Hello,

We build radio-controlled helicopters and need a digital high-voltage servo for the swashplate, sold with our kits and as a spare. We expect to take 10,000 a year and can pay about €40 each, ready to fit.

At 8.4 V it must give 0.93 N m at stall and turn 60 degrees from rest in 0.11 s. It must also work on receiver supplies down to 4.8 V. The travel is 60 degrees either side of neutral, commanded by the usual pulse of 1,000 to 2,000 microseconds. Our arms are up to 20 mm long, and the servo has to hold 1.2 kg on such an arm for as long as the flight lasts, on summer days of up to 40 °C.

It has to fit the frames already in the field:
- The frame opening is 40.5 x 20.5 mm, and the servo goes in with its lead attached.
- It is fixed at four holes of 4.5 mm on 48 x 10 mm. They are open to the ends by 3.2 mm slots, for our rubber mounts.
- The arms fit a 23-tooth spline, 5.9 mm across, and are held by an M3 screw.
- The receiver takes a three-way plug at 2.54 mm pitch. The lead must be at least 230 mm long.

Overall height, to the top of the spline, may be 47 mm at most. Four of these fly in every machine, so please keep each below 65 g.

The servo will see constant vibration, dust and wet grass, but it need not survive under water. Pilots do turn the arm by hand with the power off, and that must not damage anything inside. Our workshop also wants to be able to open it and close it again with ordinary tools.

Please tell us how you would build it and where you see risks.

Regards

## Design

## What the swashplate asks for

Stall torque on a 20 mm arm is 0.93 / 0.020 = 47 N, sideways on the spline. The lasting load is 1.2 × 9.81 × 0.020 = 0.24 N m, a quarter of stall. So teeth and bearings are sized at stall, and heat at the lasting load. The frame opening leaves a body of 40 x 20 mm, with 0.25 mm free on each side.

## A ratio squeezed between torque and speed

A 17 mm coreless motor gives 9.1 mN m at 8.4 V and 3.6 ohms. Another 0.15 ohm of bridge, shunt and lead brings that to 8.7 mN m at 2.24 A. I take the train's efficiency as 0.67, about 0.9 per mesh.

- Torque needs a ratio of at least 0.93 / (0.0087 × 0.67) = 160.
- Starting costs about 21 ms, which leaves 89 ms for 60 degrees, or 112 rpm. From 19,000 rpm the ratio may be 169 at most.

I choose 50/10 × 48/12 × 33/12 × 41/14 = 161.

## Fitting 161:1 into a 20 mm body

| Choice | Taken | Alternative, and why it loses |
|---|---|---|
| Meshes | four | Three: a 17 mm wheel holds about 54 teeth of module 0.3 or 41 of 0.4, so the most is 5.4 × 4.5 × 3.4 = 83 |
| Gear axes | two pins, one of them over the motor | A pin for each gear: 11 + 9 + 9 + 9 mm of centres plus motor and wheel radii is 55 mm, in a 40 mm case |
| Motor | coreless, brushed | Iron rotor of twice the inertia: 42 ms to start, so 0.127 s. Brushless: six transistors instead of four and a costlier motor, against a €40 price |
| Motor's stance | upright | Lying: saves 3 mm of height that the 47 mm limit doesn't need, and wants an angled mesh |
| Middle of the case | aluminium | Nylon: about 4 g lighter, but keeps the heat at the motor's end |

Folded on two pins, the train needs 20 + 8.5 + 8.4 = 37 mm. The first and third gears share the middle pin. The second turns on the motor's own axis, so its pin needs a foot above the motor pinion. A turret in the gear deck provides it, with a window for the first wheel, and the second wheel is a hat that covers the turret.

## Carrying the arm's 47 N

The output runs in two 6 x 10 x 3 ball bearings, 8.2 mm apart. The last mesh pushes with 0.93 / 0.0082 / cos 20° = 121 N. With the arm's force in the worst direction for each, the lower bearing takes 90 + 32 = 122 N and the upper 31 + 79 = 110 N. Each is rated at 218 N static.

The lower bearing sits inside the output wheel's hub, near the mesh, on a hollow post of the deck. At the post's foot the stress is 122 × 3.9 / 32 = 15 MPa, before counting its braces. That is low for glass-filled nylon, which bears some 50 MPa even warm and moist.

## Small teeth in moulded seats

The module is 0.3 where forces are small and 0.4 in the last two meshes. Pinions have a shift of +0.4 and wheels of −0.4, which thickens the small roots and leaves the centres at 9 and 11 mm. The last mesh overlaps by 3.6 mm. With a form factor of 0.35, its teeth see 113 / (3.6 × 0.4 × 0.35) = 224 MPa.

The three compound gears run on hardened 2 mm needle rollers. Three bronze bushes spread the pins' load in the nylon; the lightly loaded foot of the pin over the motor stands straight in the turret.

## Heat, angle and wiring

The lasting load takes 0.56 A, or 1.1 W in a cold winding and 1.4 W at 80 °C. Silicone fills the 0.2 mm gap round the can, and the aluminium spreads the heat over its 1,800 mm² of outer surface. I estimate a rise of 40 K.

A 5 kilohm potentiometer under the deck reads the output through a sprung blade. Its track covers 220 degrees. Hard stops at 90 degrees either way protect it when a pilot turns the arm by hand.

The board limits current to 2.45 A and folds back to 0.6 A after a 2 s stall. No wire crosses a moving joint. The flat lead, 255 mm long, leaves through a rubber grommet low in the end wall. From the top of its boot to the far bottom edge is √(40² + 5²) = 40.3 mm, so the servo tilts through a 40.5 mm opening in a thin frame plate.

## Materials and processes at 10,000 a year

| Pieces | Material | Process and what it asks |
|---|---|---|
| Top case, gear deck, bottom cover | PA6-GF30 | injection moulded; draft, thin even walls |
| Middle case | aluminium 6063-T6 | extruded, sawn, faced, anodised; one constant section |
| Output gear | stainless steel 420 | metal injection moulded; only thread, teeth and bearing seats are cut |
| Motor pinion, second wheel | brass C360 | turned, hobbed |
| First pinion | phosphor bronze | turned, hobbed; runs fastest on its pin |
| First and third wheel | 42CrMo4 | turned, hobbed; the third hardened |
| Second and third pinion | 16MnCr5 | turned, hobbed, case hardened |
| Pin bushes | phosphor bronze | turned, knurled |
| Grommet | NBR | compression moulded |
| Board | FR4 | etched and reflowed in panels |
| Foam pad, label | foam, PET | die-cut |

The price decides two of these. Moulding the output gear forms spline, stop lug and blind socket in one shot, where machining would need several set-ups. Extruding the middle case avoids milling its deep bore and bay.

Motor, potentiometer, bearings, pins, O-ring, screws and plugged lead are bought.

## Assembly and service

1. Press wheels onto pinions, the motor pinion onto its shaft, the lower bearing into the output gear and bushes into the nylon.
2. Tilt the first gear under the turret and slide both pins in.
3. Screw motor and potentiometer under the deck.
4. Add the second gear, output and third gear, greased.
5. Fit the upper bearing and O-ring, then lower the top case.
6. Slide the middle case over the motor, solder the board outside, stick in the foam pad, seat board and grommet and close the cover.

Four 2 x 28 screws from below hold all four layers. Once its foam pad is peeled off, loops in the potentiometer's wires let the board come 12 mm out. The silicone holds the motor in the middle case, so reaching the motor takes more work than reaching the board.

## Verdict on each target

| Target | Verdict |
|---|---|
| 0.93 N m at 8.4 V | to be tested; 0.0087 × 161 × 0.67 = 0.94 cold, but 0.77 at 80 °C |
| 60° in 0.11 s | to be tested; 0.085 + 0.021 = 0.106 s cold, but 0.111 s at 80 °C |
| Down to 4.8 V | to be tested; torque and speed fall with the supply |
| ±60° travel, pulse command | travel met, with stops at ±90°; pulse command to be tested with the firmware |
| 1.2 kg on 20 mm at 40 °C | to be tested; winding near 80 °C, to be checked against the motor's limit |
| Opening, holes, spline, M3, plug | sizes met, with a 40 x 20 mm body, 4.5 mm holes on 48 x 10 mm, 3.2 mm slots, 23 teeth on 5.9 mm, M3 and 2.54 mm pitch; the tilt with the lead on is to be tested in the thickest frame: a plate over √(40.5² − 40²) − 5 = 1.3 mm needs a flatter boot |
| Lead of 230 mm | met, 255 mm |
| Height 47 mm | met, 42.3 mm |
| Below 65 g | met, 53.9 g |
| Vibration, dust, wet grass | to be tested; shaft and lead are sealed, the case seams have no gaskets and must get them if water enters |
| Turning by hand | to be tested; the stops spare the potentiometer, the teeth take the pilot's force; the nylon stops must first be calculated, for 0.93 / 0.0057 = 163 N |
| Opens with ordinary tools | met, four screws |
| €40 | not costed, quotes needed before release; brushed motor, mouldings and extrusion serve it |

The weak spots are these:

- **Torque margin.** It is 1 per cent, and rests on an estimated efficiency. It also needs a cold winding: at 80 °C copper has 23 per cent more resistance, which leaves 0.94 × 3.75 / 4.59 = 0.77 N m. If the efficiency falls short, or you need 0.93 N m or 0.11 s warm (an open question to you), the motor must be stronger.
- **Play at the arm.** The teeth alone give 0.35 degrees; with fits and bearings I expect up to 1 degree, or 0.35 mm on a 20 mm arm. Please tell us what the swashplate allows.
- **Moulded gear seats.** A seat 0.055 mm too close takes 2 × 0.055 × tan 20° = 0.04 mm of flank play, more than the last meshes' 0.03. The core pins must be corrected on the first shots and each lot gauged.

design.py (build123d, millimetres) builds the pieces and their assembly, and ends with product, the parts list, where each made piece names the folder of its shop programs. Its other words: bodies: what moves as one, the first standing still; joins: how the copies of a body hold; joints: a tree, each at 0 in the pose drawn; couples: gears, screws, belts and cables; cables: drawn only; order: each copy with the way it comes from, and how far; show: about six seconds of the product at work; yearly: how many are made in a year; spec: the ratings, loads, sizes and flows of such a product; turn: leaves its place by turning; drives: what moves each axis; tools: tool points with their payload; tolerances: datums, sizes and fits that matter, by piece. Part 1 of 2:

FILE: design.py
"""Standard-size digital high-voltage helicopter servo: 0.93 N m and 0.11 s per 60 degrees at 8.4 V."""
import functools
import math

from build123d import *


# ---------------------------------------------------------------- case (its four layers share one origin: the middle of the base)
CASE_L, CASE_W, CASE_H, CORNER_R = 40, 20, 38.3, 2
COVER_TOP, MIDDLE_TOP, DECK_TOP = 4.5, 20, 24  # the three seams
WALL, DRAFT = 1.2, 0.6
OUTPUT_X = 10
MIDDLE_PIN_X, MOTOR_X = -1, -10  # the end pin stands over the motor
SCREW_X, SCREW_Y = 17.6, 7.6
SCREW_D, SCREW_L, SCREW_HOLE, SCREW_PILOT = 2, 28, 2.3, 1.6
CORNERS = [(i * SCREW_X, j * SCREW_Y) for i in (-1, 1) for j in (-1, 1)]
LIP, LIP_H, LIP_PLAY, LEAD_IN = 0.8, 0.9, 0.05, 0.3  # locating lips

# top case
TAB_SPAN, TAB_W, TAB_Z, TAB_T, TAB_R = 54, 18.6, 27.8, 2.5, 0.6
MOUNT_X, MOUNT_Y, MOUNT_D, MOUNT_SLOT = 48, 10, 4.5, 3.2  # standard servo bay: four holes on 48 x 10
GUSSET_W, GUSSET_H, GUSSET_L = 1.3, 1.8, 5.8
SKIRT_X, SKIRT_STEP, SKIRT_LEAN = 16.8, 0.1, 5  # the ends under the tabs are drafted the other way, behind a leaning parting line
SHOULDER = [(-21, 32.2), (-15, 32.5), (-8.5, 33.9), (-2.3, 35.6), (2.5, 36.5), (5.5, 36.5), (9.2, 35.7), (12.8, 34.3), (16, 33.4), (21, 33.3)]
CAP_FRONT, CAP_REAR, CAP_W, CAP_R, CAP_Z, CAP_DRAFT, CAP_EDGE = -19.8, 19.3, 18.5, 1.4, 31, 2, 0.7
CHEEK = [(-21, 32.6), (-17, 33.4), (-14, 34.3), (-8, 35.9), (-2, 36.7), (3, 36.9)]
ROOF_Z, HOOD_Z, HOOD_R, HOOD_FRONT_W, HOOD_DRAFT, HOOD_EDGE = 37.1, 32.3, 7.9, 15.2, 14, 0.5
NOSE = [(-14.9, ROOF_Z), (-15.9, 35.1), (-17, 33.7), (-18.6, 32.7)]  # the hood's front: a slope, then a cove
BOSS_D, BOSS_EDGE, SHAFT_HOLE = 12, 0.25, 6.3
PANEL, PANEL_H = [(-5, 5.5), (-1, 6.5), (4, 7.1), (OUTPUT_X, 7.2)], 0.15  # one flank of the raised shield round ribs and boss
RIB_PITCH, RIB_W, RIB_H, RIB_START = 2.3, 1, 0.3, -4.6
RIB_ENDS = [1.4, 2.2, 2.8, 2.2, 1.4]
LABEL_X, LABEL_L, LABEL_W, LABEL_R, LABEL_T, LABEL_GAP = -9.8, 8.8, 13.8, 1.6, 0.15, 0.15
POST_D, PILOT_TOP, REAR_PILOT_TOP = 3.8, 30.6, 33.5  # corner posts for the case screws; the taller pair is cored deeper
POCKET_D, POCKET_Z = 12.4, 33.4  # wall round the upper bearing
BUSH_BOSS_D, WEB_T, WEB_Z = 6.2, 0.9, 34.4
STOP_RIB_T, STOP_RIB_Y, STOP_RIB_Z, BUTTRESS_L = 1.5, 5.1, 31, 4.2  # hard stops at 90 degrees either way, each with a buttress behind it

# gear deck, inside
MOTOR_FACE, FLOOR_TOP = 21.4, 22.8
TURRET_D, TURRET_ROOF, TURRET_TOP, END_BOSS_D = 6.9, 25.9, 28.85, 4.6
PILOT_PLAY, NEST_PLAY = 0.02, 0.25  # across the motor's nose; round the first wheel, which the nest centres for its pin
DECK_BUSH_TOP, PIN_LEDGE_T = 23.5, 1
PEDESTAL_D, POST_BORE, POST_H = 7, 3.2, 2.8
BRACE_T = 1  # braces carry the last mesh's push from the pedestal into the rim
COLLAR_D, POT_BOSS_D = 7.6, 4.2

# middle case, inside
SLEEVE_WALL, MOTOR_BORE, BAY_X, BAY_R, TONGUE_R, SCREW_LAND = 1.3, 17.4, -3.5, 0.4, 0.4, 0.8

# bottom cover
COVER_EDGE, COVER_DRAFT, RELIEF_H, RELIEF_R = 0.4, 1, 1.7, 2.5
LEDGE_T, LEDGE_W, LEDGE_X = 1, 2, (-2.2, 13.2)  # the board's ledges
END_RIB_Y, END_RIB_L = 4.5, 1
NOTCH_W, NOTCH_H = 5.6, 2.6  # for the grommet; so low that the servo tilts into a bay of 40.5 x 20.5

# ---------------------------------------------------------------- gear train
# (module, pinion teeth, wheel teeth, profile shift: plus on the pinion, minus on the wheel, backlash); 161 : 1 in all
MESH_1, MESH_2, MESH_3, MESH_4 = (0.3, 10, 50, 0.4, 0.05), (0.3, 12, 48, 0.4, 0.04), (0.4, 12, 33, 0.4, 0.03), (0.4, 14, 41, 0.4, 0.03)
PRESSURE_ANGLE, EDGE = 20, 0.1
PIN_D, GEAR_BORE, BUSH_BORE = 2, 2.03, 2.01  # needle rollers to DIN 5402: the gears run on them, the bushes only locate them
PRESS = 0.025  # interference of spigots and bushes
SECOND_PRESS = 0.035  # more in the second wheel, whose short brass seat gives more than steel and grows when warm
SPIGOT_BAND = [-0.005, 0.005]  # on the first pinion's spigot, which is only turned
SEAT_POSITION = 0.11  # the zone for each moulded seat of a pin, a bearing or the motor
BUSH_BAND, POCKET_BAND, POST_BAND = [-0.03, 0.05], [-0.02, 0.08], [-0.08, 0.01]  # on the moulded seats of the bushes, the upper and the lower bearing
# Under its wheel each pinion's bore is drilled wider by more than the press closes it (steel 0.015, bronze 0.03), so the running fit stays 0.03.
STEEL_EASED_BORE, BRONZE_EASED_BORE = 2.05, 2.1
MIDDLE_PIN_L, END_PIN_Z, END_PIN_L = 13.8, 27.3, 7.8
MOTOR_PINION_Z, MOTOR_PINION_H, MOTOR_PINION_BORE = 23, 2.4, 1.45  # the motor shaft's knurl cuts into this bore
FIRST_Z, FIRST_FACE, FIRST_SEAT, FIRST_H = 23.55, 1.2, 3, 3.4
SECOND_Z, SECOND_FACE, SECOND_SEAT = 25.1, 1.5, 3.5
HAT_D, HAT_BORE, HAT_H, HAT_CROWN = 8.8, 7.5, 5.4, 1.4
SECOND_DISH_D, SECOND_DISH_DEPTH, THIRD_DISH_D, THIRD_DISH_DEPTH = 10.5, 0.7, 9.5, 0.5
SECOND_PINION_Z, SECOND_SPIGOT, SECOND_H = 28.9, 1.6, 4.2
THIRD_Z, THIRD_FACE, THIRD_SEAT, THIRD_H = 27, 2, 4.5, 6.1
THIRD_SPIGOT = 2.2  # it stands proud of its wheel and takes the thrust, so the teeth pass under the end pin's bush
BUSH_Z, BUSH_D, BUSH_L, BUSH_FLANGE_D, BUSH_FLANGE_T = 33.25, 4, 2, 5, 0.3

# output gear
OUTPUT_Z, WHEEL_Z, OUTPUT_FACE, HUB_D = 25.2, 26.6, 4, 12.6  # the hub holds the lower bearing below the mesh
OUTPUT_COLLAR_D, END_FLOAT = 7, 0.1  # the float takes up the two mouldings' scatter
SPLINE_D, SPLINE_ROOT_D, SPLINE_TEETH, SPLINE_LAND = 5.9, 5.2, 23, 0.15  # 23-tooth standard servo spline
SPLINE_Z, SPLINE_TOP, SPLINE_CHAMFER = 39, 42.3, 0.35
ARM_SCREW_D, ARM_SCREW_DEPTH, ARM_DRILL_D, ARM_DRILL_DEPTH = 3, 5, 2.5, 6.5  # M3 arm screw
RELIEF_D, RELIEF_DEPTH = 8, 0.3  # clears the lower bearing's inner ring
SOCKET_W, SOCKET_T, SOCKET_TOP = 3.1, 2, 32.5
STOP_R, STOP_D, STOP_TOP = 5.7, 2, 33  # the stop lug

# ---------------------------------------------------------------- bought parts
# Two MR106ZZ, 218 N static each. At stall on a 20 mm arm the lower one takes 122 N and the upper one 110 N.
BEARING, UPPER_Z = (6, 10, 3), 33.4  # bore, outside, width
RING_PRESS, RING_SLIP = 0.005, 0.01  # the lower one is pressed into the loose gear by its outer ring (N7); the upper one slides onto the journal (g5)
SEAL_CORD, SEAL_SEAT_D, SEAL_SEAT_H = 1, 7.6, 1.2  # O-ring 6 x 1, squeezed 20 %
MOTOR_D, MOTOR_L, MOTOR_CAP_D, MOTOR_CAP_H, MOTOR_NOSE_D, MOTOR_NOSE_H = 17, 18.4, 14, 0.9, 5, 1
MOTOR_SHAFT_D, MOTOR_SHAFT_L, MOTOR_PCD, MOTOR_SCREW_D, MOTOR_SCREW_L = 1.5, 4, 11, 1.6, 3
MOTOR_TAG_X, MOTOR_TAG_Y, MOTOR_TAG_H = 4.6, 3.2, 0.7
CAN_WALL, MAGNET_D, MAGNET_REAR, CUP_FRONT, AIR_GAP = 1, 12.6, 13.5, 3.4, 0.3
POT_D, POT_TOP, POT_H, POT_BUSH_D, POT_BUSH_H = 11, 18, 4.5, 5, 3
POT_SHAFT_D, POT_BLADE_T, POT_BLADE_Z, POT_SHAFT_TOP, POT_SLIT = 3, 1.9, 26, 32, 0.6
POT_TIP_T, POT_TIP_L = 2.1, 1  # the socket bends each prong in by 0.05: 5 N, which holds 11 mN m against the wiper's drag of 2
POT_EAR, POT_EAR_T, POT_SCREW_L, POT_LUG_X, POT_LUG_Z = (-5, -5.8), 0.5, 5, -6.6, 15.5

# ---------------------------------------------------------------- board and wiring
BOARD_Z, BOARD_T, BOARD_PLAY = 10.2, 0.8, 0.2
LEAD_PITCH, LEAD_PAD_X, LEAD_HOLE = 2.54, 13.2, 1
MOTOR_PAD_X, MOTOR_PAD_Y, MOTOR_HOLE = 0.6, 4.6, 0.9
POT_PITCH, POT_PAD_X, POT_HOLE = 1.9, 1.2, 0.7
PAD_X, PAD_L, PAD_W, PAD_R, PAD_T = 8.5, 5, 5, 1, 3.5  # foam, squeezed to 2.5
CORE_D, MOTOR_WIRE_D, POT_WIRE_D, SERVICE_LOOP = 1.3, 0.9, 0.6, 2  # the loop's radius: it lets the board come 12 out of the case on its wires
LEAD_Z = COVER_TOP - NOTCH_H / 2
GROMMET_FLANGE, GROMMET_W, GROMMET_H, BOOT_L, BOOT_DRAFT = 1, 7.2, 3.6, 2.5, 6
GROMMET_SQUEEZE = 0.3  # the cover presses the neck onto the lead: its strain relief
COIL_X, COIL_Y, COIL_Z, COIL_R, COIL_TURNS = 66.5, -0.5, 4.8, 13.5, 2.25  # the 255 mm lead lies coiled
PLUG_L, PLUG_W, PLUG_T, PLUG_KEY = 14, 7.9, 2.6, 0.7  # three-way servo socket at 2.54 mm

STANCE = Location((0, 0, 0), (0, 0, 90))  # pieces are drawn with x along the case; it stands with its lead toward +y

UP = (Align.CENTER, Align.CENTER, Align.MIN)
DOWN = (Align.CENTER, Align.CENTER, Align.MAX)


# ---------------------------------------------------------------- shared sketches and features
def tan(degrees):
    return math.tan(math.radians(degrees))


def polar(radius, degrees):
    return radius * math.cos(math.radians(degrees)), radius * math.sin(math.radians(degrees))


def pinion(mesh):
    """Module, teeth and shift of a mesh's pinion, and its half of the backlash."""
    return mesh[0], mesh[1], mesh[3], mesh[4] / 2


def wheel(mesh):
    return mesh[0], mesh[2], -mesh[3], mesh[4] / 2


def tip_d(module, teeth, shift, thinning=0.0):
    return module * (teeth + 2 + 2 * shift)


def ratio(*meshes):
    """Turns of the first pinion for one of the last wheel; each mesh reverses."""
    return math.prod(-mesh[2] / mesh[1] for mesh in meshes)


def toothed(module, teeth, shift, thinning):
    """Involute spur outline with a tooth on +x."""
    alpha = math.radians(PRESSURE_ANGLE)
    base, root = module * teeth / 2 * math.cos(alpha), module * (teeth / 2 - 1.25 + shift)
    tip, foot = tip_d(module, teeth, shift) / 2, max(base, root)

    def half(radius):
        roll = math.acos(min(base / radius, 1))
        at_pitch = (math.pi / 2 + 2 * shift * math.tan(alpha) - thinning / module) / teeth
        return math.degrees(at_pitch + math.tan(alpha) - alpha - math.tan(roll) + roll)

    flank = [foot + (tip - foot) * (k / 4) ** 1.5 for k in range(5)]
    if foot - root < 0.02:
        flank[0] = root
    with BuildLine() as tooth:
        for side in (-1, 1):
            Spline([polar(r, side * half(r)) for r in flank])
            if flank[0] > root:
                Line(polar(root, side * half(root)), polar(foot, side * half(foot)))
        ThreePointArc(polar(tip, -half(tip)), (tip, 0), polar(tip, half(tip)))
        ThreePointArc(polar(root, half(root)), polar(root, 180 / teeth), polar(root, 360 / teeth - half(root)))
    with BuildSketch() as outline:
        make_face([edge.rotate(Axis.Z, 360 * k / teeth) for k in range(teeth) for edge in tooth.edges()])
    return outline.sketch


def turned(points):
    """Half section (radius, z) of a round piece, to be revolved about z."""
    with BuildSketch(Plane.XZ) as section:
        Polygon(*points, align=None)
    return section.sketch


def bore_section(d, z0, z1, edge=EDGE):
    """Half section of a through bore with both mouths chamfered."""
    r = d / 2
    return turned([(0, z0), (r + edge, z0), (r, z0 + edge), (r, z1 - edge), (r + edge, z1), (0, z1)])


def bush_seat(x, mouth, floor):
    """Half section of the blind seat of a pin bush at x, with its lead-in."""
    r, lead = BUSH_D / 2, math.copysign(LEAD_IN / 2, floor - mouth)
    return turned([(x, mouth), (x + r + LEAD_IN / 2, mouth), (x + r, mouth + lead), (x + r, floor), (x, floor)])


def case_outline(z, inset=0.0):
    with BuildSketch(Plane.XY.offset(z)) as outline:
        RectangleRounded(CASE_L - 2 * inset, CASE_W - 2 * inset, max(CORNER_R - inset, 0.6))
    return outline.sketch


def bay_outline(z, inset=0.0):
    """The room for board and potentiometer in the middle case, clear of the two rear screws."""
    rear, side, land = CASE_L / 2 - SLEEVE_WALL - inset, CASE_W / 2 - SLEEVE_WALL - inset, SCREW_HOLE / 2 + SCREW_LAND + inset
    with BuildSketch(Plane.XY.offset(z)) as bay:
        with Locations(((BAY_X + inset + rear) / 2, 0)):
            RectangleRounded(rear - BAY_X - inset, 2 * side, BAY_R)
        with Locations([(SCREW_X + land, way * (SCREW_Y + land)) for way in (-1, 1)]):
            RectangleRounded(4 * land, 4 * land, land, mode=Mode.SUBTRACT)
    return bay.sketch


def gear_room_outline(z, inset):
    """The inside of the top case's rim, less its corner posts."""
    land = POST_D / 2 + inset
    with BuildSketch(Plane.XY.offset(z)) as room:
        Rectangle(CASE_L - 2 * (WALL + inset), CASE_W - 2 * (WALL + inset))
        with Locations([(x + math.copysign(land, x), y + math.copysign(land, y)) for x, y in CORNERS]):
            RectangleRounded(4 * land, 4 * land, land, mode=Mode.SUBTRACT)
    return room.sketch


# ---------------------------------------------------------------- top case
@functools.cache
def top_walls(inset):
    """The side walls up to their swept shoulder; with an inset, the room behind them."""
    with BuildPart() as walls:
        extrude(case_outline(DECK_TOP, inset), amount=CASE_H - DECK_TOP, taper=DRAFT)
        with BuildSketch(Plane.XZ):
            with BuildLine():
                line = Spline([(x, z - inset) for x, z in SHOULDER])
                Polyline(line @ 1, (SHOULDER[-1][0], MIDDLE_TOP), (SHOULDER[0][0], MIDDLE_TOP), line @ 0)
            make_face()
        extrude(amount=CASE_W, both=True, mode=Mode.INTERSECT)
    return walls.part


@functools.cache
def top_cap(inset):
    """The roof, set in from the shoulder; its cheeks fall toward the nose."""
    with BuildPart() as cap:
        with BuildSketch(Plane.XY.offset(CAP_Z - inset)):
            with Locations(((CAP_FRONT + CAP_REAR) / 2, 0)):
                RectangleRounded(CAP_REAR - CAP_FRONT - 2 * inset, CAP_W - 2 * inset, max(CAP_R - inset, 0.8))
        extrude(amount=CASE_H - CAP_Z, taper=CAP_DRAFT)
        with BuildSketch(Plane.XZ):
            with BuildLine():
                line = Spline([(x, z - inset) for x, z in CHEEK], tangents=[(1, tan(10)), (1, 0)])
                Polyline(line @ 1, (-CHEEK[0][0], CHEEK[-1][1] - inset), (-CHEEK[0][0], DECK_TOP), (CHEEK[0][0], DECK_TOP), line @ 0)
            make_face()
        extrude(amount=CASE_W, both=True, mode=Mode.INTERSECT)
        if not inset:
            roof = [f for f in cap.faces() if f.normal_at().Z > 0.5]
            fillet([e for f in roof for e in f.edges() if sum(e in g.edges() for g in roof) == 1], CAP_EDGE)
    return cap.part


@functools.cache
def top_hood(inset):
    """The flat-topped hood that carries the label and runs out round the shaft boss."""
    spread = (ROOF_Z - HOOD_Z) * tan(HOOD_DRAFT) - inset
    front, half = CAP_FRONT, HOOD_FRONT_W / 2 + spread
    with BuildPart() as hood:
        with BuildSketch(Plane.XY.offset(HOOD_Z - inset)):
            with BuildLine():
                flank = Line((front, -half), (OUTPUT_X, -HOOD_R - spread))
                arc = TangentArc(flank @ 1, (OUTPUT_X, HOOD_R + spread), tangent=flank % 1)
                Polyline(arc @ 1, (front, half), flank @ 0)
            make_face()
        extrude(amount=ROOF_Z - HOOD_Z, taper=HOOD_DRAFT)
        nose = [(x + inset * 0.9, z - inset) for x, z in NOSE]
        with BuildSketch(Plane.XZ):
            with BuildLine():
                over = (2 * nose[0][0] - nose[1][0], 2 * nose[0][1] - nose[1][1])
                Polyline(nose[1], over, (-CASE_L, over[1]), (-CASE_L, DECK_TOP), (nose[3][0], DECK_TOP), nose[3])
                ThreePointArc(*nose[1:])
            make_face()
        extrude(amount=CASE_W, both=True, mode=Mode.SUBTRACT)
        if not inset:
            corners = [e for e in hood.edges() if HOOD_Z + 0.5 < e.center().Z < ROOF_Z - 0.5 and abs(e.center().Y) > HOOD_FRONT_W / 2 and e.center().X < 0]
            fillet(corners, 2 * HOOD_EDGE)
            fillet(hood.faces().sort_by(Axis.Z)[-1].edges(), HOOD_EDGE)
    return hood.part


def skirt_ends(reach):
    """Both ends up to the top of the tabs, seen from the side."""
    level = TAB_Z + TAB_T
    with BuildSketch(Plane.XZ) as ends:
        Polygon((SKIRT_X, DECK_TOP), (reach, DECK_TOP), (reach, level), (SKIRT_X + (level - DECK_TOP) * tan(SKIRT_LEAN), level), align=None)
        mirror(about=Plane.YZ)
    return ends.sketch


def make_top_case():
    _, outside, width = BEARING
    seat_top, boss_face = UPPER_Z + width + END_FLOAT, BUSH_Z + BUSH_FLANGE_T
    with BuildPart() as ribbing:  # what hangs inside: posts, bearing pocket, bush bosses, webs and stops
        with BuildSketch(Plane.XY.offset(DECK_TOP)):
            with Locations([(x + math.copysign(POST_D / 2, x), y + math.copysign(POST_D / 2, y)) for x, y in CORNERS]):
                RectangleRounded(2 * POST_D, 2 * POST_D, POST_D / 2)
        extrude(amount=ROOF_Z - DECK_TOP, taper=-DRAFT)
        with BuildSketch(Plane.XY.offset(POCKET_Z)):
            with Locations((OUTPUT_X, 0)):
                Circle(POCKET_D / 2)
        extrude(amount=ROOF_Z - POCKET_Z, taper=-DRAFT)
        with BuildSketch(Plane.XY.offset(boss_face)):
            with Locations((MIDDLE_PIN_X, 0), (MOTOR_X, 0)):
                Circle(BUSH_BOSS_D / 2)
        extrude(amount=ROOF_Z - boss_face, taper=-DRAFT)
        with BuildSketch(Plane.XY.offset(WEB_Z)):
            Rectangle(OUTPUT_X - MOTOR_X, WEB_T)
            with Locations((MIDDLE_PIN_X, 0)):
                Rectangle(WEB_T, CASE_W)
        extrude(amount=ROOF_Z - WEB_Z)
        with BuildSketch(Plane.XY.offset(STOP_RIB_Z)):
            with Locations([(OUTPUT_X - (STOP_D + STOP_RIB_T) / 2, way * (STOP_RIB_Y + CASE_W / 4)) for way in (-1, 1)]):
                Rectangle(STOP_RIB_T, CASE_W / 2)
            with Locations([(OUTPUT_X - (STOP_D + BUTTRESS_L) / 2, way * (STOP_RIB_Y + WALL / 2)) for way in (-1, 1)]):
                Rectangle(BUTTRESS_L, WALL)
        extrude(amount=ROOF_Z - STOP_RIB_Z, taper=-DRAFT)
    with BuildPart() as room:
        add([top_walls(WALL), top_cap(WALL), top_hood(WALL)])
        add(ribbing.part, mode=Mode.SUBTRACT)
    with BuildPart() as skirts:  # shaved off the ends, under the tabs
        extrude(skirt_ends(TAB_SPAN / 2), amount=CASE_W, both=True)
        extrude(case_outline(TAB_Z + TAB_T, SKIRT_STEP), amount=TAB_Z + TAB_T - DECK_TOP, dir=(0, 0, -1), taper=DRAFT, mode=Mode.SUBTRACT)
    with BuildPart() as top:
        add([top_walls(0), top_cap(0), top_hood(0)])
        add(skirts.part, mode=Mode.SUBTRACT)
        # mounting tabs, open-ended holes and gussets
        with BuildSketch(Plane.XY.offset(TAB_Z)) as tabs:
            RectangleRounded(TAB_SPAN, TAB_W, TAB_R)
            with GridLocations(MOUNT_X, MOUNT_Y, 2, 2):
                Circle(MOUNT_D / 2, mode=Mode.SUBTRACT)
            with GridLocations(TAB_SPAN, MOUNT_Y, 2, 2):
                Rectangle(TAB_SPAN - MOUNT_X, MOUNT_SLOT, mode=Mode.SUBTRACT)
            fillet([v for v in tabs.vertices() if abs(v.X) > TAB_SPAN / 2 - 1e-3 and abs(v.Y) < MOUNT_Y / 2 + MOUNT_D / 2], TAB_R / 2)
        extrude(amount=TAB_T)
        with BuildSketch(Plane.XZ):
            foot, level = CASE_L / 2 - WALL / 2, TAB_Z + TAB_T
            Polygon((foot, level), (CASE_L / 2 + GUSSET_L, level), (foot, level + GUSSET_H), align=None)
            mirror(about=Plane.YZ)
        extrude(amount=GUSSET_W / 2, both=True)
        # raised shield, shaft boss, roof ribs and the label's field
        with BuildSketch(Plane.XY.offset(ROOF_Z)):
            with BuildLine():
                flank = Spline(PANEL, tangents=[(1, tan(17)), (1, 0)])
                mirror(flank, about=Plane.XZ)
                (front, front_y), (rear, rear_y) = PANEL[0], PANEL[-1]
                ThreePointArc((rear, rear_y), (rear + rear_y, 0), (rear, -rear_y))
                Line((front, front_y), (front, -front_y))
            make_face()
        extrude(amount=PANEL_H, dir=(0, 0, 1))
        with BuildSketch(Plane.XY.offset(ROOF_Z)):
            with Locations((OUTPUT_X, 0)):
                Circle(BOSS_D / 2)
        extrude(amount=CASE_H - ROOF_Z, taper=3)
        fillet(top.edges().group_by(Axis.Z)[-1], BOSS_EDGE)
        fillet([e for e in top.edges().filter_by(GeomType.CIRCLE) if abs(e.arc_center.Z - ROOF_Z - PANEL_H) < 1e-3 and e.radius < BOSS_D / 2], BOSS_EDGE)
        with BuildSketch(Plane.XY.offset(ROOF_Z + PANEL_H)):
            for k, end in enumerate(RIB_ENDS):
                with Locations(((RIB_START + end) / 2, (k - 2) * RIB_PITCH)):
                    SlotOverall(end - RIB_START, RIB_W)
        extrude(amount=RIB_H, taper=15)
        with BuildSketch(Plane.XY.offset(ROOF_Z)):
            with Locations((LABEL_X, 0)):
                RectangleRounded(LABEL_L + 2 * LABEL_GAP, LABEL_W + 2 * LABEL_GAP, LABEL_R + LABEL_GAP)
        extrude(amount=-LABEL_T, mode=Mode.SUBTRACT)
        add(room.part, mode=Mode.SUBTRACT)
        # bearing seat, O-ring seat and shaft hole
        seal_top = seat_top + SEAL_SEAT_H
        with BuildSketch(Plane.XZ.shift_origin((OUTPUT_X, 0, 0))):
            Polygon((0, POCKET_Z), (outside / 2 + LEAD_IN, POCKET_Z), (outside / 2, POCKET_Z + LEAD_IN), (outside / 2, seat_top),
                    (SEAL_SEAT_D / 2 + LEAD_IN, seat_top), (SEAL_SEAT_D / 2, seat_top + LEAD_IN), (SEAL_SEAT_D / 2, seal_top),
                    (SHAFT_HOLE / 2, seal_top), (SHAFT_HOLE / 2, CASE_H), (0, CASE_H), align=None)
        revolve(axis=Axis((OUTPUT_X, 0, 0), (0, 0, 1)), mode=Mode.SUBTRACT)
        # bush seats and screw pilots, entered from below
        for x in (MIDDLE_PIN_X, MOTOR_X):
            revolve(bush_seat(x, boss_face, BUSH_Z + BUSH_L + 2 * EDGE), Axis((x, 0, 0), (0, 0, 1)), mode=Mode.SUBTRACT)
        for pair, end in ((CORNERS[:2], PILOT_TOP), (CORNERS[2:], REAR_PILOT_TOP)):
            with Locations([Location((x, y, DECK_TOP), (180, 0, 0)) for x, y in pair]):
                CounterSinkHole(SCREW_PILOT / 2, SCREW_PILOT / 2 + LEAD_IN, end - DECK_TOP, 60)
    return top.part


def make_label():
    """Self-adhesive film; its print is left off."""
    with BuildPart() as label:
        with BuildSketch():
            RectangleRounded(LABEL_L, LABEL_W, LABEL_R)
        extrude(amount=LABEL_T)
    return label.part


# ---------------------------------------------------------------- gear deck
def turret_bore():
    """The motor's pilot, a whole ring through the floor, and above it the room for the pinion."""
    r = (MOTOR_NOSE_D + PILOT_PLAY) / 2
    with BuildPart() as room:
        with BuildSketch(Plane.XZ.shift_origin((MOTOR_X, 0, 0))):
            Polygon((0, MOTOR_FACE), (r + EDGE, MOTOR_FACE), (r, MOTOR_FACE + EDGE), (r, FLOOR_TOP), (r - EDGE, TURRET_ROOF), (0, TURRET_ROOF), align=None)
        revolve(axis=Axis((MOTOR_X, 0, 0), (0, 0, 1)))
    return room.part


def make_gear_deck():
    bore, _, _ = BEARING
    pot_screw, boss_face, nest = (OUTPUT_X + POT_EAR[0], POT_EAR[1]), DECK_BUSH_TOP - BUSH_FLANGE_T, tip_d(*wheel(MESH_1)) / 2 + NEST_PLAY
    with BuildPart() as uprights:  # the turret over the motor pinion and the lower bearing's pedestal, both hollowed to nest the first wheel
        with Locations((MOTOR_X, 0, FLOOR_TOP)):
            Cone(TURRET_D / 2, TURRET_D / 2 - EDGE / 2, END_PIN_Z - FLOOR_TOP, align=UP)
        with Locations((OUTPUT_X, 0, FLOOR_TOP)):
            Cone(PEDESTAL_D / 2 + EDGE / 2, PEDESTAL_D / 2, OUTPUT_Z - FLOOR_TOP, align=UP)
        with Locations((MIDDLE_PIN_X, 0, FLOOR_TOP)):
            Cone(nest, nest + EDGE / 2, END_PIN_Z - FLOOR_TOP, align=UP, mode=Mode.SUBTRACT)
    with BuildPart() as deck:
        extrude(case_outline(DECK_TOP), amount=DECK_TOP - MIDDLE_TOP, dir=(0, 0, -1), taper=DRAFT)
        # lips: up into the top case, down into the middle case
        extrude(gear_room_outline(DECK_TOP, LIP_PLAY), amount=LIP_H)
        chamfer(deck.faces().sort_by(Axis.Z)[-1].edges(), LEAD_IN)
        extrude(bay_outline(MIDDLE_TOP, 2 * LIP_PLAY), amount=-LIP_H)
        chamfer(deck.faces().sort_by(Axis.Z)[0].edges(), LEAD_IN)
        # the gear well above the floor, the bay and the motor's pocket below it
        extrude(gear_room_outline(FLOOR_TOP, LIP_PLAY + LIP), amount=DECK_TOP, mode=Mode.SUBTRACT)
        with BuildSketch(Plane.XY.offset(MOTOR_FACE)):
            add(bay_outline(0, 2 * LIP_PLAY + LIP))
            with Locations((MOTOR_X, 0)):
                Circle(MOTOR_BORE / 2)
            with Locations((BAY_X, 0)):
                Rectangle(2 * (LIP + LEAD_IN), 2 * (CASE_W / 2 - SLEEVE_WALL - LIP - 2 * LIP_PLAY))
        extrude(amount=-MOTOR_FACE, mode=Mode.SUBTRACT)
        # turret, with the end pin's socket in its roof, and the holes for the motor
        add(uprights.part)
        with Locations((MOTOR_X, 0, TURRET_ROOF)):
            Cone(END_BOSS_D / 2 + EDGE / 2, END_BOSS_D / 2, TURRET_TOP - TURRET_ROOF, align=UP)
        add(turret_bore(), mode=Mode.SUBTRACT)
        with Locations((MOTOR_X, 0, TURRET_TOP)):
            CounterSinkHole(PIN_D / 2, PIN_D / 2 + 2 * EDGE, TURRET_TOP - END_PIN_Z, 90)
        with Locations([(MOTOR_X, way * MOTOR_PCD / 2, FLOOR_TOP) for way in (-1, 1)]):
            Cylinder(MOTOR_SCREW_D / 2 + EDGE, FLOOR_TOP - MOTOR_FACE, align=DOWN, mode=Mode.SUBTRACT)
        # seat of the middle pin's bush; the pin stands on a ledge beside the motor
        with Locations((MIDDLE_PIN_X, 0, FLOOR_TOP)):
            Cylinder(BUSH_BOSS_D / 2, boss_face - FLOOR_TOP, align=UP)
        with BuildSketch(Plane.XY.offset(MOTOR_FACE)):
            with Locations((MIDDLE_PIN_X, 0)):
                Circle(BUSH_BOSS_D / 2)
            with Locations((MOTOR_X, 0)):
                Circle(MOTOR_BORE / 2, mode=Mode.SUBTRACT)
        extrude(amount=-PIN_LEDGE_T)
        revolve(bush_seat(MIDDLE_PIN_X, boss_face, MOTOR_FACE), Axis((MIDDLE_PIN_X, 0, 0), (0, 0, 1)), mode=Mode.SUBTRACT)
        # hollow post for the lower bearing, and under it the potentiometer's collar and screw boss
        with BuildSketch(Plane.XZ.shift_origin((OUTPUT_X, 0, 0))):
            post_top, seat_top = OUTPUT_Z + POST_H, POT_TOP + POT_BUSH_H + EDGE
            Polygon((0, POT_TOP), (COLLAR_D / 2, POT_TOP), (COLLAR_D / 2 + EDGE, MOTOR_FACE), (bore / 2, MOTOR_FACE),
                    (bore / 2, post_top - LEAD_IN), (bore / 2 - LEAD_IN, post_top), (0, post_top), align=None)
        revolve(axis=Axis((OUTPUT_X, 0, 0), (0, 0, 1)))
        with BuildSketch(Plane.YZ.offset(OUTPUT_X)):  # two braces across, above and below the floor
            lip, foot, head = CASE_W / 2 - SLEEVE_WALL - LIP / 2 - 2 * LIP_PLAY, MIDDLE_TOP - LIP_H + LEAD_IN, DECK_TOP + LIP_H - LEAD_IN
            Polygon((-lip, foot), (lip, foot), (lip, head), (-lip, head), align=None)
        extrude(amount=BRACE_T / 2, both=True)
        with BuildSketch(Plane.XZ):  # and one to the rear
            lip = CASE_L / 2 - SLEEVE_WALL - LIP / 2 - 2 * LIP_PLAY
            Polygon((OUTPUT_X, foot), (lip, foot), (lip, head), (OUTPUT_X, head), align=None)
        extrude(amount=BRACE_T / 2, both=True)
        with Locations((*pot_screw, POT_TOP)):
            Cone(POT_BOSS_D / 2, POT_BOSS_D / 2 + EDGE / 2, MOTOR_FACE - POT_TOP, align=UP)
        with BuildSketch(Plane.XZ.shift_origin((OUTPUT_X, 0, 0))):
            seat = POT_BUSH_D / 2 + LIP_PLAY
            Polygon((0, POT_TOP), (seat + LEAD_IN, POT_TOP), (seat, POT_TOP + LEAD_IN), (seat, seat_top), (POST_BORE / 2 + EDGE, seat_top),
                    (POST_BORE / 2, post_top), (0, post_top), align=None)
        revolve(axis=Axis((OUTPUT_X, 0, 0), (0, 0, 1)), mode=Mode.SUBTRACT)
        with Locations((*pot_screw, POT_TOP)):
            Cylinder(SCREW_PILOT / 2, FLOOR_TOP - POT_TOP, align=UP, mode=Mode.SUBTRACT)
        with Locations([(x, y, MIDDLE_TOP) for x, y in CORNERS]):
            Cone(SCREW_HOLE / 2 + EDGE / 2, SCREW_HOLE / 2, DECK_TOP - MIDDLE_TOP, align=UP, mode=Mode.SUBTRACT)
    return deck.part


# ---------------------------------------------------------------- middle case
def middle_void():
    """The one void of the extruded section: motor bore, bay and two open screw channels."""
    rear, side = CASE_L / 2 - SLEEVE_WALL, CASE_W / 2 - SLEEVE_WALL
    with BuildSketch() as void:
        with Locations(((BAY_X + rear) / 2, 0)):
            RectangleRounded(rear - BAY_X, 2 * side, BAY_R)
        with Locations((MOTOR_X, 0)):
            Circle(MOTOR_BORE / 2)
        for x, y in CORNERS[:2]:
            SlotCenterPoint(((x + MOTOR_X) / 2, y / 2), (x, y), SCREW_HOLE)
        fillet([v for v in void.vertices() if abs(math.hypot(v.X - MOTOR_X, v.Y) - MOTOR_BORE / 2) < 1e-3], TONGUE_R)
    return void.sketch


def make_middle_case():
    with BuildPart() as middle:
        with BuildSketch(Plane.XY.offset(COVER_TOP)):
            add(case_outline(0))
            add(middle_void(), mode=Mode.SUBTRACT)
        extrude(amount=MIDDLE_TOP - COVER_TOP)
    return middle.part


# ---------------------------------------------------------------- bottom cover
def corner_reliefs(z, radius):
    with BuildSketch(Plane.XY.offset(z)) as reliefs:
        with Locations([(x + math.copysign(radius, x), y + math.copysign(radius, y)) for x, y in CORNERS]):
            RectangleRounded(4 * radius, 4 * radius, radius)
    return reliefs.sketch


def make_bottom_cover():
    side, rear = CASE_W / 2 - SLEEVE_WALL, CASE_L / 2 - SLEEVE_WALL
    with BuildPart() as room:
        extrude(case_outline(COVER_TOP, SLEEVE_WALL), amount=COVER_TOP - WALL, dir=(0, 0, -1), taper=COVER_DRAFT)
        extrude(corner_reliefs(0, RELIEF_R + LIP), amount=RELIEF_H + WALL - EDGE, mode=Mode.SUBTRACT)
        extrude(corner_reliefs(0, SCREW_HOLE / 2 + SCREW_LAND), amount=COVER_TOP, mode=Mode.SUBTRACT)
    with BuildPart() as cover:
        extrude(case_outline(COVER_TOP), amount=COVER_TOP, dir=(0, 0, -1), taper=COVER_DRAFT)
        fillet(cover.faces().sort_by(Axis.Z)[0].edges(), COVER_EDGE)
        extrude(corner_reliefs(0, RELIEF_R), amount=RELIEF_H, mode=Mode.SUBTRACT)
        add(room.part, mode=Mode.SUBTRACT)
        # four ledges carry the board and, with two end ribs, locate the cover in the middle case
        with BuildSketch(Plane.XY.offset(WALL)):
            with Locations([(x, way * (side - LEDGE_W / 2 - 2 * LIP_PLAY)) for x in LEDGE_X for way in (-1, 1)]):
                Rectangle(LEDGE_T + EDGE, LEDGE_W)
        extrude(amount=BOARD_Z - WALL, taper=DRAFT)
        chamfer(cover.edges().group_by(Axis.Z)[-1].group_by(lambda e: round(abs(e.center().Y), 2))[-1], 2 * LEAD_IN)
        with BuildSketch(Plane.XY.offset(WALL)):
            with Locations([(rear - END_RIB_L / 2 - 2 * LIP_PLAY, way * END_RIB_Y) for way in (-1, 1)]):
                Rectangle(END_RIB_L, LEDGE_T)
        extrude(amount=COVER_TOP + LIP_H - WALL, taper=DRAFT)
        with BuildSketch(Plane.XY.offset(WALL)):  # roots that tie ledges and ribs to the wall
            with Locations([(x, way * side) for x in LEDGE_X for way in (-1, 1)]):
                Rectangle(LEDGE_T - EDGE, WALL)
            with Locations([(rear, way * END_RIB_Y) for way in (-1, 1)]):
                Rectangle(WALL, LEDGE_T - 2 * EDGE)
        extrude(amount=COVER_TOP - WALL)
        with Locations([(x, y, RELIEF_H) for x, y in CORNERS]):
            Cylinder(SCREW_HOLE / 2, COVER_TOP - RELIEF_H, align=UP, mode=Mode.SUBTRACT)
        with Locations((CASE_L / 2, 0, COVER_TOP)):  # notch for the grommet
            Box(4 * SLEEVE_WALL, NOTCH_W, NOTCH_H, align=DOWN, mode=Mode.SUBTRACT)
    return cover.part


# ---------------------------------------------------------------- gears
def make_motor_pinion():
    with BuildPart() as gear:
        extrude(toothed(*pinion(MESH_1)), amount=MOTOR_PINION_H)
        revolve(bore_section(MOTOR_PINION_BORE, 0, MOTOR_PINION_H), Axis.Z, mode=Mode.SUBTRACT)
    return gear.part


def spigot_pinion(mesh, spigot_d, spigot, height, eased_bore):
    """A pinion that runs on its pin, with a spigot that is pressed into its wheel; the spigot's end is z = 0."""
    r = spigot_d / 2
    with BuildPart() as gear:
        revolve(turned([(0, 0), (r - EDGE, 0), (r, 2 * EDGE), (r, spigot), (0, spigot)]), Axis.Z)
        with BuildSketch(Plane.XY.offset(spigot)):
            add(toothed(*pinion(mesh)))
        extrude(amount=height - spigot)
        revolve(bore_section(GEAR_BORE, 0, height), Axis.Z, mode=Mode.SUBTRACT)
        Cylinder(eased_bore / 2, spigot, align=UP, mode=Mode.SUBTRACT)
    return gear.part


def make_first_wheel():
    with BuildPart() as gear:
        extrude(toothed(*wheel(MESH_1)), amount=FIRST_FACE)
        revolve(bore_section(FIRST_SEAT, 0, FIRST_FACE), Axis.Z, mode=Mode.SUBTRACT)
    return gear.part


def make_first_pinion():
    """The fastest gear's bearing, and so of bronze."""
    return spigot_pinion(MESH_2, FIRST_SEAT + PRESS, FIRST_FACE, FIRST_H, BRONZE_EASED_BORE)


def make_second_wheel():
    """A brass hat that covers the deck's turret."""
    with BuildPart() as gear:
        extrude(toothed(*wheel(MESH_2)), amount=SECOND_FACE)
        Cylinder(HAT_D / 2, HAT_H, align=UP)
        chamfer(gear.edges().group_by(Axis.Z)[-1], LEAD_IN)
        Cylinder(SECOND_DISH_D / 2, SECOND_DISH_DEPTH, align=UP, mode=Mode.SUBTRACT)
        Cylinder(HAT_BORE / 2, HAT_H - HAT_CROWN, align=UP, mode=Mode.SUBTRACT)
        revolve(bore_section(SECOND_SEAT, HAT_H - HAT_CROWN, HAT_H), Axis.Z, mode=Mode.SUBTRACT)
    return gear.part


def make_second_pinion():
    return spigot_pinion(MESH_3, SECOND_SEAT + SECOND_PRESS, SECOND_SPIGOT, SECOND_H, STEEL_EASED_BORE)


def make_third_wheel():
    with BuildPart() as gear:
        extrude(toothed(*wheel(MESH_3)), amount=THIRD_FACE)
        with Locations((0, 0, THIRD_FACE)):
            Cylinder(THIRD_DISH_D / 2, THIRD_DISH_DEPTH, align=DOWN, mode=Mode.SUBTRACT)
        revolve(bore_section(THIRD_SEAT, 0, THIRD_FACE - THIRD_DISH_DEPTH), Axis.Z, mode=Mode.SUBTRACT)
    return gear.part


def make_third_pinion():
    return spigot_pinion(MESH_4, THIRD_SEAT + PRESS, THIRD_SPIGOT, THIRD_H, STEEL_EASED_BORE)


def spline_head():
    """The serrated end of the output shaft, with its lead-in."""
    foot, top, tip = SPLINE_Z - OUTPUT_Z, SPLINE_TOP - OUTPUT_Z, SPLINE_D / 2
    pitch, land = 360 / SPLINE_TEETH, math.degrees(SPLINE_LAND / SPLINE_D)
    tooth = [(SPLINE_ROOT_D / 2, land - pitch / 2), (tip, -land), (tip, land), (SPLINE_ROOT_D / 2, pitch / 2 - land)]
    with BuildPart() as head:
        with BuildSketch(Plane.XY.offset(foot)):
            Polygon(*[polar(r, k * pitch + angle) for k in range(SPLINE_TEETH) for r, angle in tooth], align=None)
        extrude(amount=top - foot, taper=DRAFT / 2)
        inner = tip - SPLINE_CHAMFER - EDGE
        revolve(turned([(inner, top), (tip + EDGE, top - SPLINE_CHAMFER - 2 * EDGE), (tip + EDGE, top)]), Axis.Z, mode=Mode.SUBTRACT)
    return head.part


def output_body(stock=0.0):
    """Hub, web, collar, stop lug, journal and spline, with the lower bearing's recess and the potentiometer's socket; stock stands on both bearing seats."""
    under, over, collar, spline = (z - OUTPUT_Z for z in (WHEEL_Z, WHEEL_Z + OUTPUT_FACE, UPPER_Z, SPLINE_Z))
    journal, recess, depth = (BEARING[0] - RING_SLIP) / 2 + stock, (BEARING[1] - RING_PRESS) / 2 - stock, BEARING[2]
    web, lean = STOP_R + STOP_D / 2 + LEAD_IN, tan(DRAFT) if stock else 0
    with BuildPart() as body:
        revolve(turned([(0, 0), (HUB_D / 2 - EDGE / 2, 0), (HUB_D / 2, under), (web, under), (web, over), (OUTPUT_COLLAR_D / 2 + EDGE / 2, over),
                        (OUTPUT_COLLAR_D / 2, collar), (journal + lean * (spline - collar), collar), (journal, spline - 2 * EDGE), (SPLINE_D / 2, spline), (0, spline)]), Axis.Z)
        add(spline_head())
        with Locations((STOP_R, 0, over)):
            Cone(STOP_D / 2, STOP_D / 2 - EDGE / 4, STOP_TOP - OUTPUT_Z - over, align=UP)
        revolve(turned([(0, 0), (recess + stock + LEAD_IN, 0), (recess, stock + LEAD_IN), (recess - lean * depth, depth), (RELIEF_D / 2, depth),
                        (RELIEF_D / 2, depth + RELIEF_DEPTH), (0, depth + RELIEF_DEPTH)]), Axis.Z, mode=Mode.SUBTRACT)
        with BuildSketch(Plane.XY.offset(depth + RELIEF_DEPTH)):  # the socket's lead-in
            Rectangle(SOCKET_W + 2 * LEAD_IN, SOCKET_T + 2 * LEAD_IN)
        extrude(amount=2 * LEAD_IN, taper=30, mode=Mode.SUBTRACT)
        Box(SOCKET_W, SOCKET_T, SOCKET_TOP - OUTPUT_Z, align=UP, mode=Mode.SUBTRACT)
    return body.part


def make_output_gear():
    """Wheel, journal and spline in one; z = 0 is the hub's underside."""
    top, drill, thread = SPLINE_TOP - OUTPUT_Z, ARM_DRILL_D / 2, ARM_SCREW_D / 2
    with BuildPart() as gear:
        add(output_body())
        with BuildSketch(Plane.XY.offset(WHEEL_Z - OUTPUT_Z)):
            add(toothed(*wheel(MESH_4)))
            Circle(HUB_D / 2 + LEAD_IN, mode=Mode.SUBTRACT)
        extrude(amount=OUTPUT_FACE)
        # M3 for the arm screw
        revolve(turned([(0, top), (thread + 2 * EDGE, top), (thread, top - 2 * EDGE), (thread, top - ARM_SCREW_DEPTH), (drill, top - ARM_SCREW_DEPTH),
                        (drill, top - ARM_DRILL_DEPTH), (0, top - ARM_DRILL_DEPTH - drill / tan(59))]), Axis.Z, mode=Mode.SUBTRACT)
    return gear.part


def make_pin_bush():
    """Spreads a pin's load in the nylon; z = 0 is the flange's thrust face.

    The shank is knurled to bite in the nylon, and drawn plain"""
    r = (BUSH_D + PRESS) / 2
    with BuildPart() as bush:
        revolve(turned([(0, 0), (BUSH_FLANGE_D / 2, 0), (BUSH_FLANGE_D / 2, BUSH_FLANGE_T), (r, BUSH_FLANGE_T), (r, BUSH_L - LEAD_IN), (r - EDGE, BUSH_L), (0, BUSH_L)]), Axis.Z)
        revolve(bore_section(BUSH_BORE, 0, BUSH_L, 2 * EDGE), Axis.Z, mode=Mode.SUBTRACT)
    return bush.part


# ---------------------------------------------------------------- board, pad and grommet
LEAD_PADS = [(LEAD_PAD_X, k * LEAD_PITCH) for k in (-1, 0, 1)]  # ground, supply, signal
MOTOR_PADS = [(MOTOR_PAD_X, k * MOTOR_PAD_Y) for k in (-1, 1)]
POT_PADS = [(POT_PAD_X, k * POT_PITCH) for k in (-1, 0, 1)]  # ground, wiper, 3.3 V


def board_outline():
    with BuildSketch() as outline:
        add(bay_outline(0, BOARD_PLAY))
        with Locations((MOTOR_X, 0)):
            Circle(MOTOR_D / 2 + 2 * BOARD_PLAY, mode=Mode.SUBTRACT)
        fillet([v for v in outline.vertices() if v.X < BAY_X + 2 * BOARD_PLAY and abs(v.Y) < SCREW_Y], 2 * BAY_R)
    return outline.sketch


def make_board():
    with BuildPart() as board:
        with BuildSketch():
            add(board_outline())
            for pads, hole in ((LEAD_PADS, LEAD_HOLE), (MOTOR_PADS, MOTOR_HOLE), (POT_PADS, POT_HOLE)):
                with Locations(pads):
                    Circle(hole / 2, mode=Mode.SUBTRACT)
        extrude(amount=BOARD_T)
    return board.part


def make_foam_pad():
    with BuildPart() as pad:
        with BuildSketch():
            RectangleRounded(PAD_L, PAD_W, PAD_R)
        extrude(amount=PAD_T)
    return pad.part


def lead_slot():
    with BuildSketch(Plane.YZ) as slot:
        SlotOverall(3 * CORE_D, CORE_D)
    return slot.sketch


def make_grommet():
    """Along x, with its origin in the outer face of the case wall."""
    with BuildPart() as grommet:
        with BuildSketch(Plane.YZ):
            RectangleRounded(GROMMET_W, GROMMET_H, 1)
        extrude(amount=BOOT_L, taper=BOOT_DRAFT)
        with BuildSketch(Plane.YZ):
            Rectangle(NOTCH_W, NOTCH_H + GROMMET_SQUEEZE)
        extrude(amount=-SLEEVE_WALL)
        with BuildSketch(Plane.YZ.offset(-SLEEVE_WALL)):
            RectangleRounded(GROMMET_W, GROMMET_H, 1)
        extrude(amount=-GROMMET_FLANGE)
        extrude(lead_slot(), amount=BOOT_L, both=True, mode=Mode.SUBTRACT)
    return grommet.part


# ---------------------------------------------------------------- bought parts
def make_motor():
    """Can, magnet, brush cap and two solder tags; z = 0 is the front face."""
    with BuildPart() as can:
        Cylinder(MOTOR_D / 2, MOTOR_L, align=DOWN)
        fillet(can.edges().filter_by(GeomType.CIRCLE), 0.4)
        Cylinder(MOTOR_NOSE_D / 2, MOTOR_NOSE_H, align=UP)
        chamfer(can.edges().group_by(Axis.Z)[-1], LEAD_IN)
        with Locations((0, 0, -MOTOR_L)):
            Cylinder(MOTOR_CAP_D / 2, MOTOR_CAP_H, align=DOWN)
        with Locations([(MOTOR_TAG_X, way * MOTOR_TAG_Y, -MOTOR_L - MOTOR_CAP_H) for way in (-1, 1)]):
            Box(0.3, 1.4, MOTOR_TAG_H, align=DOWN)
        with Locations([(0, way * MOTOR_PCD / 2, 0) for way in (-1, 1)]):
            Cylinder(MOTOR_SCREW_D / 2, MOTOR_SCREW_L, align=DOWN, mode=Mode.SUBTRACT)
        with Locations((0, 0, MOTOR_NOSE_H)):
            Cylinder(MOTOR_SHAFT_D / 2 + 0.02, MOTOR_L + MOTOR_NOSE_H, align=DOWN, mode=Mode.SUBTRACT)
        # the air gap between can and central magnet, and the brush room behind it
        revolve(turned([(MAGNET_D / 2, -CUP_FRONT), (MOTOR_D / 2 - CAN_WALL, -CUP_FRONT), (MOTOR_D / 2 - CAN_WALL, CAN_WALL - MOTOR_L),
                        (0, CAN_WALL - MOTOR_L), (0, -MAGNET_REAR), (MAGNET_D / 2, -MAGNET_REAR)]), Axis.Z, mode=Mode.SUBTRACT)
    return can.part


def make_motor_rotor():
    """Shaft, commutator and the self-supporting cup winding."""
    inner, outer, plate = MAGNET_D / 2 + AIR_GAP, MOTOR_D / 2 - CAN_WALL - AIR_GAP, -MAGNET_REAR - AIR_GAP
    with BuildPart() as rotor:
        with Locations((0, 0, MOTOR_SHAFT_L)):
            Cylinder(MOTOR_SHAFT_D / 2, MOTOR_L + MOTOR_SHAFT_L - EDGE, align=DOWN)
        chamfer(rotor.edges().group_by(Axis.Z)[-1], EDGE)
        revolve(turned([(0, plate), (inner, plate), (inner, -CUP_FRONT - AIR_GAP), (outer, -CUP_FRONT - AIR_GAP), (outer, plate - CAN_WALL),
                        (MOTOR_SHAFT_D, plate - CAN_WALL), (MOTOR_SHAFT_D, CAN_WALL + AIR_GAP - MOTOR_L), (0, CAN_WALL + AIR_GAP - MOTOR_L)]), Axis.Z)
    return rotor.part


def make_potentiometer():
    """Body, pilot bush, fixing ear and three lugs; z = 0 is its seating face."""
    with BuildPart() as pot:
        Cylinder(POT_D / 2, POT_H, align=DOWN)
        fillet(pot.edges().group_by(Axis.Z)[0], 0.4)
        Cylinder(POT_BUSH_D / 2, POT_BUSH_H, align=UP)
        chamfer(pot.edges().group_by(Axis.Z)[-1], LEAD_IN)
        with BuildSketch():
            SlotCenterPoint((POT_EAR[0] / 2, POT_EAR[1] / 2), POT_EAR, POT_BOSS_D - LEAD_IN)
            with Locations(POT_EAR):
                Circle(SCREW_HOLE / 2 - EDGE / 2, mode=Mode.SUBTRACT)
        extrude(amount=-POT_EAR_T)
        with Locations([(POT_LUG_X, y, -POT_EAR_T) for _, y in POT_PADS]):
            Box(POT_D / 4, 1, 0.3, align=(Align.MIN, Align.CENTER, Align.MAX))
            Box(0.3, 1, POT_TOP - POT_EAR_T - POT_LUG_Z, align=DOWN)
        with Locations((0, 0, POT_BUSH_H)):
            Cylinder(POT_SHAFT_D / 2 + 0.02, POT_BUSH_H + POT_H - 1, align=DOWN, mode=Mode.SUBTRACT)
    return pot.part


def make_potentiometer_shaft():
    """Its blade is slit into two prongs, whose thicker tips spring against the socket."""
    top, root = POT_SHAFT_TOP - POT_TOP, POT_BLADE_Z - POT_TOP
    with BuildPart() as shaft:
        with Locations((0, 0, top)):
            Cylinder(POT_SHAFT_D / 2, top + POT_H - 1 - EDGE, align=DOWN)
        chamfer(shaft.edges().group_by(Axis.Z)[-1], 2 * EDGE)
        with BuildSketch(Plane.YZ):
            blade, tip = POT_BLADE_T / 2, POT_TIP_T / 2
            Polygon((POT_SHAFT_D, root), (POT_SHAFT_D, top), (tip - 2 * EDGE, top), (tip, top - LEAD_IN), (tip, top - POT_TIP_L),
                    (blade, top - POT_TIP_L - LEAD_IN), (blade, root), align=None)
            mirror(about=Plane.YZ)
        extrude(amount=POT_SHAFT_D, both=True, mode=Mode.SUBTRACT)
        with Locations((0, 0, root)):
            Box(POT_SHAFT_D, POT_SLIT, top, align=UP, mode=Mode.SUBTRACT)
    return shaft.part


def inner_ring(bore, outside, width):
    with BuildPart() as ring:
        Cylinder(bore / 2 + (outside - bore) * 0.14, width, align=UP)
        revolve(bore_section(bore, 0, width), Axis.Z, mode=Mode.SUBTRACT)
    return ring.part


def outer_ring(bore, outside, width):
    """With its balls and shields, which stand back from the faces."""
    shield, rim = bore / 2 + (outside - bore) * 0.14 + 0.03, outside / 2 - (outside - bore) * 0.13
    with BuildPart() as ring:
        revolve(turned([(shield, 2 * EDGE), (rim, 2 * EDGE), (rim, 0), (outside / 2 - EDGE, 0), (outside / 2, EDGE), (outside / 2, width - EDGE),
                        (outside / 2 - EDGE, width), (rim, width), (rim, width - 2 * EDGE), (shield, width - 2 * EDGE)]), Axis.Z)
    return ring.part


def make_upper_inner_ring():
    return inner_ring(*BEARING)


def make_upper_outer_ring():
    return outer_ring(*BEARING)


def make_lower_inner_ring():
    return inner_ring(*BEARING)


def make_lower_outer_ring():
    return outer_ring(*BEARING)


def make_o_ring():
    with BuildPart() as ring:
        Torus((BEARING[0] + SEAL_CORD) / 2, SEAL_CORD / 2)
    return ring.part


def dowel(d, length):
    with BuildPart() as pin:
        Cylinder(d / 2, length, align=UP)
        chamfer(pin.edges().filter_by(GeomType.CIRCLE), d / 10)
    return pin.part


def make_middle_pin():
    return dowel(PIN_D, MIDDLE_PIN_L)


def make_end_pin():
    return dowel(PIN_D, END_PIN_L)

def pan_screw(d, length, head_d, head_h, point):
    """Cross-recessed pan head on z = 0, the shank toward -z."""
    with BuildPart() as screw:
        Cylinder(head_d / 2, head_h, align=UP)
        fillet(screw.edges().group_by(Axis.Z)[-1], head_h * 0.5)
        revolve(turned([(0, 0), (d / 2, 0), (d / 2, point - length), (max(d / 2 - point / 2, d / 10), -length), (0, -length)]), Axis.Z)
        with BuildSketch(Plane.XY.offset(head_h)):
            Rectangle(d, d / 4)
            Rectangle(d / 4, d)
        extrude(amount=-head_h * 0.6, mode=Mode.SUBTRACT)
    return screw.part


def make_case_screw():
    return pan_screw(SCREW_D, SCREW_L, 3.8, 1.66, 1.6)


def make_pot_screw():
    return pan_screw(SCREW_D, POT_SCREW_L, 3.8, 1.66, 1.6)


def make_motor_screw():
    return pan_screw(MOTOR_SCREW_D, MOTOR_SCREW_L, 3.2, 1.3, 0.2)


def make_plug():
    """Housing with three crimped sockets; the lead enters at x = 0, and two bevels key it."""
    with BuildPart() as plug:
        with BuildSketch(Plane.YZ) as section:
            Rectangle(PLUG_W, PLUG_T, align=(Align.CENTER, Align.MIN))
            chamfer(section.vertices().group_by(Axis.Y)[0], PLUG_KEY)
        extrude(amount=PLUG_L)
        for k in (-1, 0, 1):
            with Locations((0, k * LEAD_PITCH, PLUG_T / 2)):
                Box(4, 1.7, 1.7, mode=Mode.SUBTRACT)
            with Locations((PLUG_L, k * LEAD_PITCH, PLUG_T / 2)):
                Box(10, 0.9, 0.9, mode=Mode.SUBTRACT)
            with Locations((PLUG_L / 2, k * LEAD_PITCH, PLUG_T)):  # latch windows
                Box(2.5, 1.5, 0.8, mode=Mode.SUBTRACT)
    return plug.part


# ---------------------------------------------------------------- wiring
COIL_START = -120  # where the lead joins its coil, in degrees about the coil's middle
COIL_END = COIL_START + 360 * COIL_TURNS
PLUG_HEADING = COIL_END + 90
PLUG_AT = Vector(COIL_X, COIL_Y) + Vector(polar(COIL_R, COIL_END)) + Vector(polar(14, PLUG_HEADING))


def standing(*xyz):
    """A point or direction of the case, as the product stands."""
    return [round(v, 3) for v in (STANCE * Location(xyz)).position]


def way_point(point, direction):
    return ["case", standing(*point), standing(*Vector(direction).normalized())]


def lead_core(k):
    """Core k (-1, 0, 1) from its hole in the board, through the grommet and round the coil to the plug."""
    y, wall = k * CORE_D, CASE_L / 2
    way = [way_point((*LEAD_PADS[k + 1], BOARD_Z), (0, 0, -1)),
           way_point((wall - SLEEVE_WALL - GROMMET_FLANGE - 0.2, y, LEAD_Z), (1, 0, 0)),
           way_point((wall + BOOT_L + 1, y, LEAD_Z), (1, 0, 0)),
           way_point((wall + 13, y, COIL_Z), (1, 0, 0.05)),
           way_point((2 * wall + 3, y - 1, COIL_Z), (1, -0.15, 0))]
    steps = round(COIL_TURNS * 8)
    for i in range(steps + 1):
        angle = COIL_START + (COIL_END - COIL_START) * i / steps
        x, across = polar(COIL_R - y, angle)
        way.append(way_point((COIL_X + x, COIL_Y + across, COIL_Z + (CORE_D / 2 + EDGE - COIL_Z) * i / steps), polar(1, angle + 90)))
    end = PLUG_AT + Vector(polar(k * LEAD_PITCH, PLUG_HEADING + 90)) + Vector(polar(2, PLUG_HEADING))
    return way + [way_point((end.X, end.Y, PLUG_T / 2), polar(1, PLUG_HEADING))]


def motor_wire(k):
    z = MOTOR_FACE - MOTOR_L - MOTOR_CAP_H - MOTOR_TAG_H / 2 - 0.05
    return [way_point((MOTOR_X + MOTOR_TAG_X + 0.15, k * MOTOR_TAG_Y, z), (1, 0, 0)),
            way_point((MOTOR_PAD_X - 3.2, k * (MOTOR_TAG_Y + 0.2), z + 0.05), (1, k * 0.1, 0.05)),
            way_point((MOTOR_PAD_X + 0.6, k * (MOTOR_PAD_Y - 0.4), z + 3.8), (0, k * 0.1, 1)),
            way_point((MOTOR_PAD_X, k * MOTOR_PAD_Y, BOARD_Z), (0, 0, 1))]


def pot_wire(k):
    """Up from its lug, one and a half times round a service loop and down into the board."""
    x, y, z = OUTPUT_X + POT_LUG_X - POT_WIRE_D / 2, k * POT_PITCH, POT_LUG_Z + 1.5
    way = [way_point((x, y, POT_LUG_Z + 0.5), (0, 0, 1))]
    for i in range(7):
        (along, up), (ahead, rising) = polar(SERVICE_LOOP, 90 * i), polar(1, 90 * (i + 1))
        way.append(way_point((x - SERVICE_LOOP + along, y + i * POT_PITCH / 8, z + up), (ahead, 0, rising)))
    return way + [way_point((*POT_PADS[k + 1], BOARD_Z + BOARD_T), (0, 0, -1))]


def half_pitch(teeth):
    return 180 / teeth


if __name__ == "__main__":
    flipped = (180, 0, 0)
    third_top = THIRD_Z + THIRD_H
    case_screw, motor_screw, pin_bush = make_case_screw(), make_motor_screw(), make_pin_bush()
    assembly = Compound(children=[
        STANCE * Location((0, 0, 0)) * make_gear_deck(),  # Gear deck-1
        STANCE * Location((0, 0, 0)) * make_top_case(),  # Top case-1
        STANCE * Location((0, 0, 0)) * make_middle_case(),  # Middle case-1
        STANCE * Location((0, 0, 0)) * make_bottom_cover(),  # Bottom cover-1
        *[STANCE * Location((x, y, RELIEF_H), flipped) * case_screw for x, y in CORNERS],  # Case screw
        STANCE * Location((LABEL_X, 0, ROOF_Z - LABEL_T)) * make_label(),  # Label-1
        STANCE * Location((MOTOR_X, 0, MOTOR_FACE)) * make_motor(),  # Motor-1
        STANCE * Location((MOTOR_X, 0, MOTOR_FACE)) * make_motor_rotor(),  # Motor rotor-1
        *[STANCE * Location((MOTOR_X, way * MOTOR_PCD / 2, FLOOR_TOP)) * motor_screw for way in (-1, 1)],  # Motor screw
        STANCE * Location((MOTOR_X, 0, MOTOR_PINION_Z)) * make_motor_pinion(),  # Motor pinion-1
        STANCE * Location((MIDDLE_PIN_X, 0, MOTOR_FACE)) * make_middle_pin(),  # Middle pin-1
        STANCE * Location((MOTOR_X, 0, END_PIN_Z)) * make_end_pin(),  # End pin-1
        *[STANCE * Location((x, 0, BUSH_Z)) * pin_bush for x in (MIDDLE_PIN_X, MOTOR_X)],  # Pin bush
        STANCE * Location((MIDDLE_PIN_X, 0, DECK_BUSH_TOP), flipped) * pin_bush,  # Pin bush-3
        STANCE * Location((MIDDLE_PIN_X, 0, FIRST_Z), (0, 0, half_pitch(MESH_1[2]))) * make_first_wheel(),  # First wheel-1
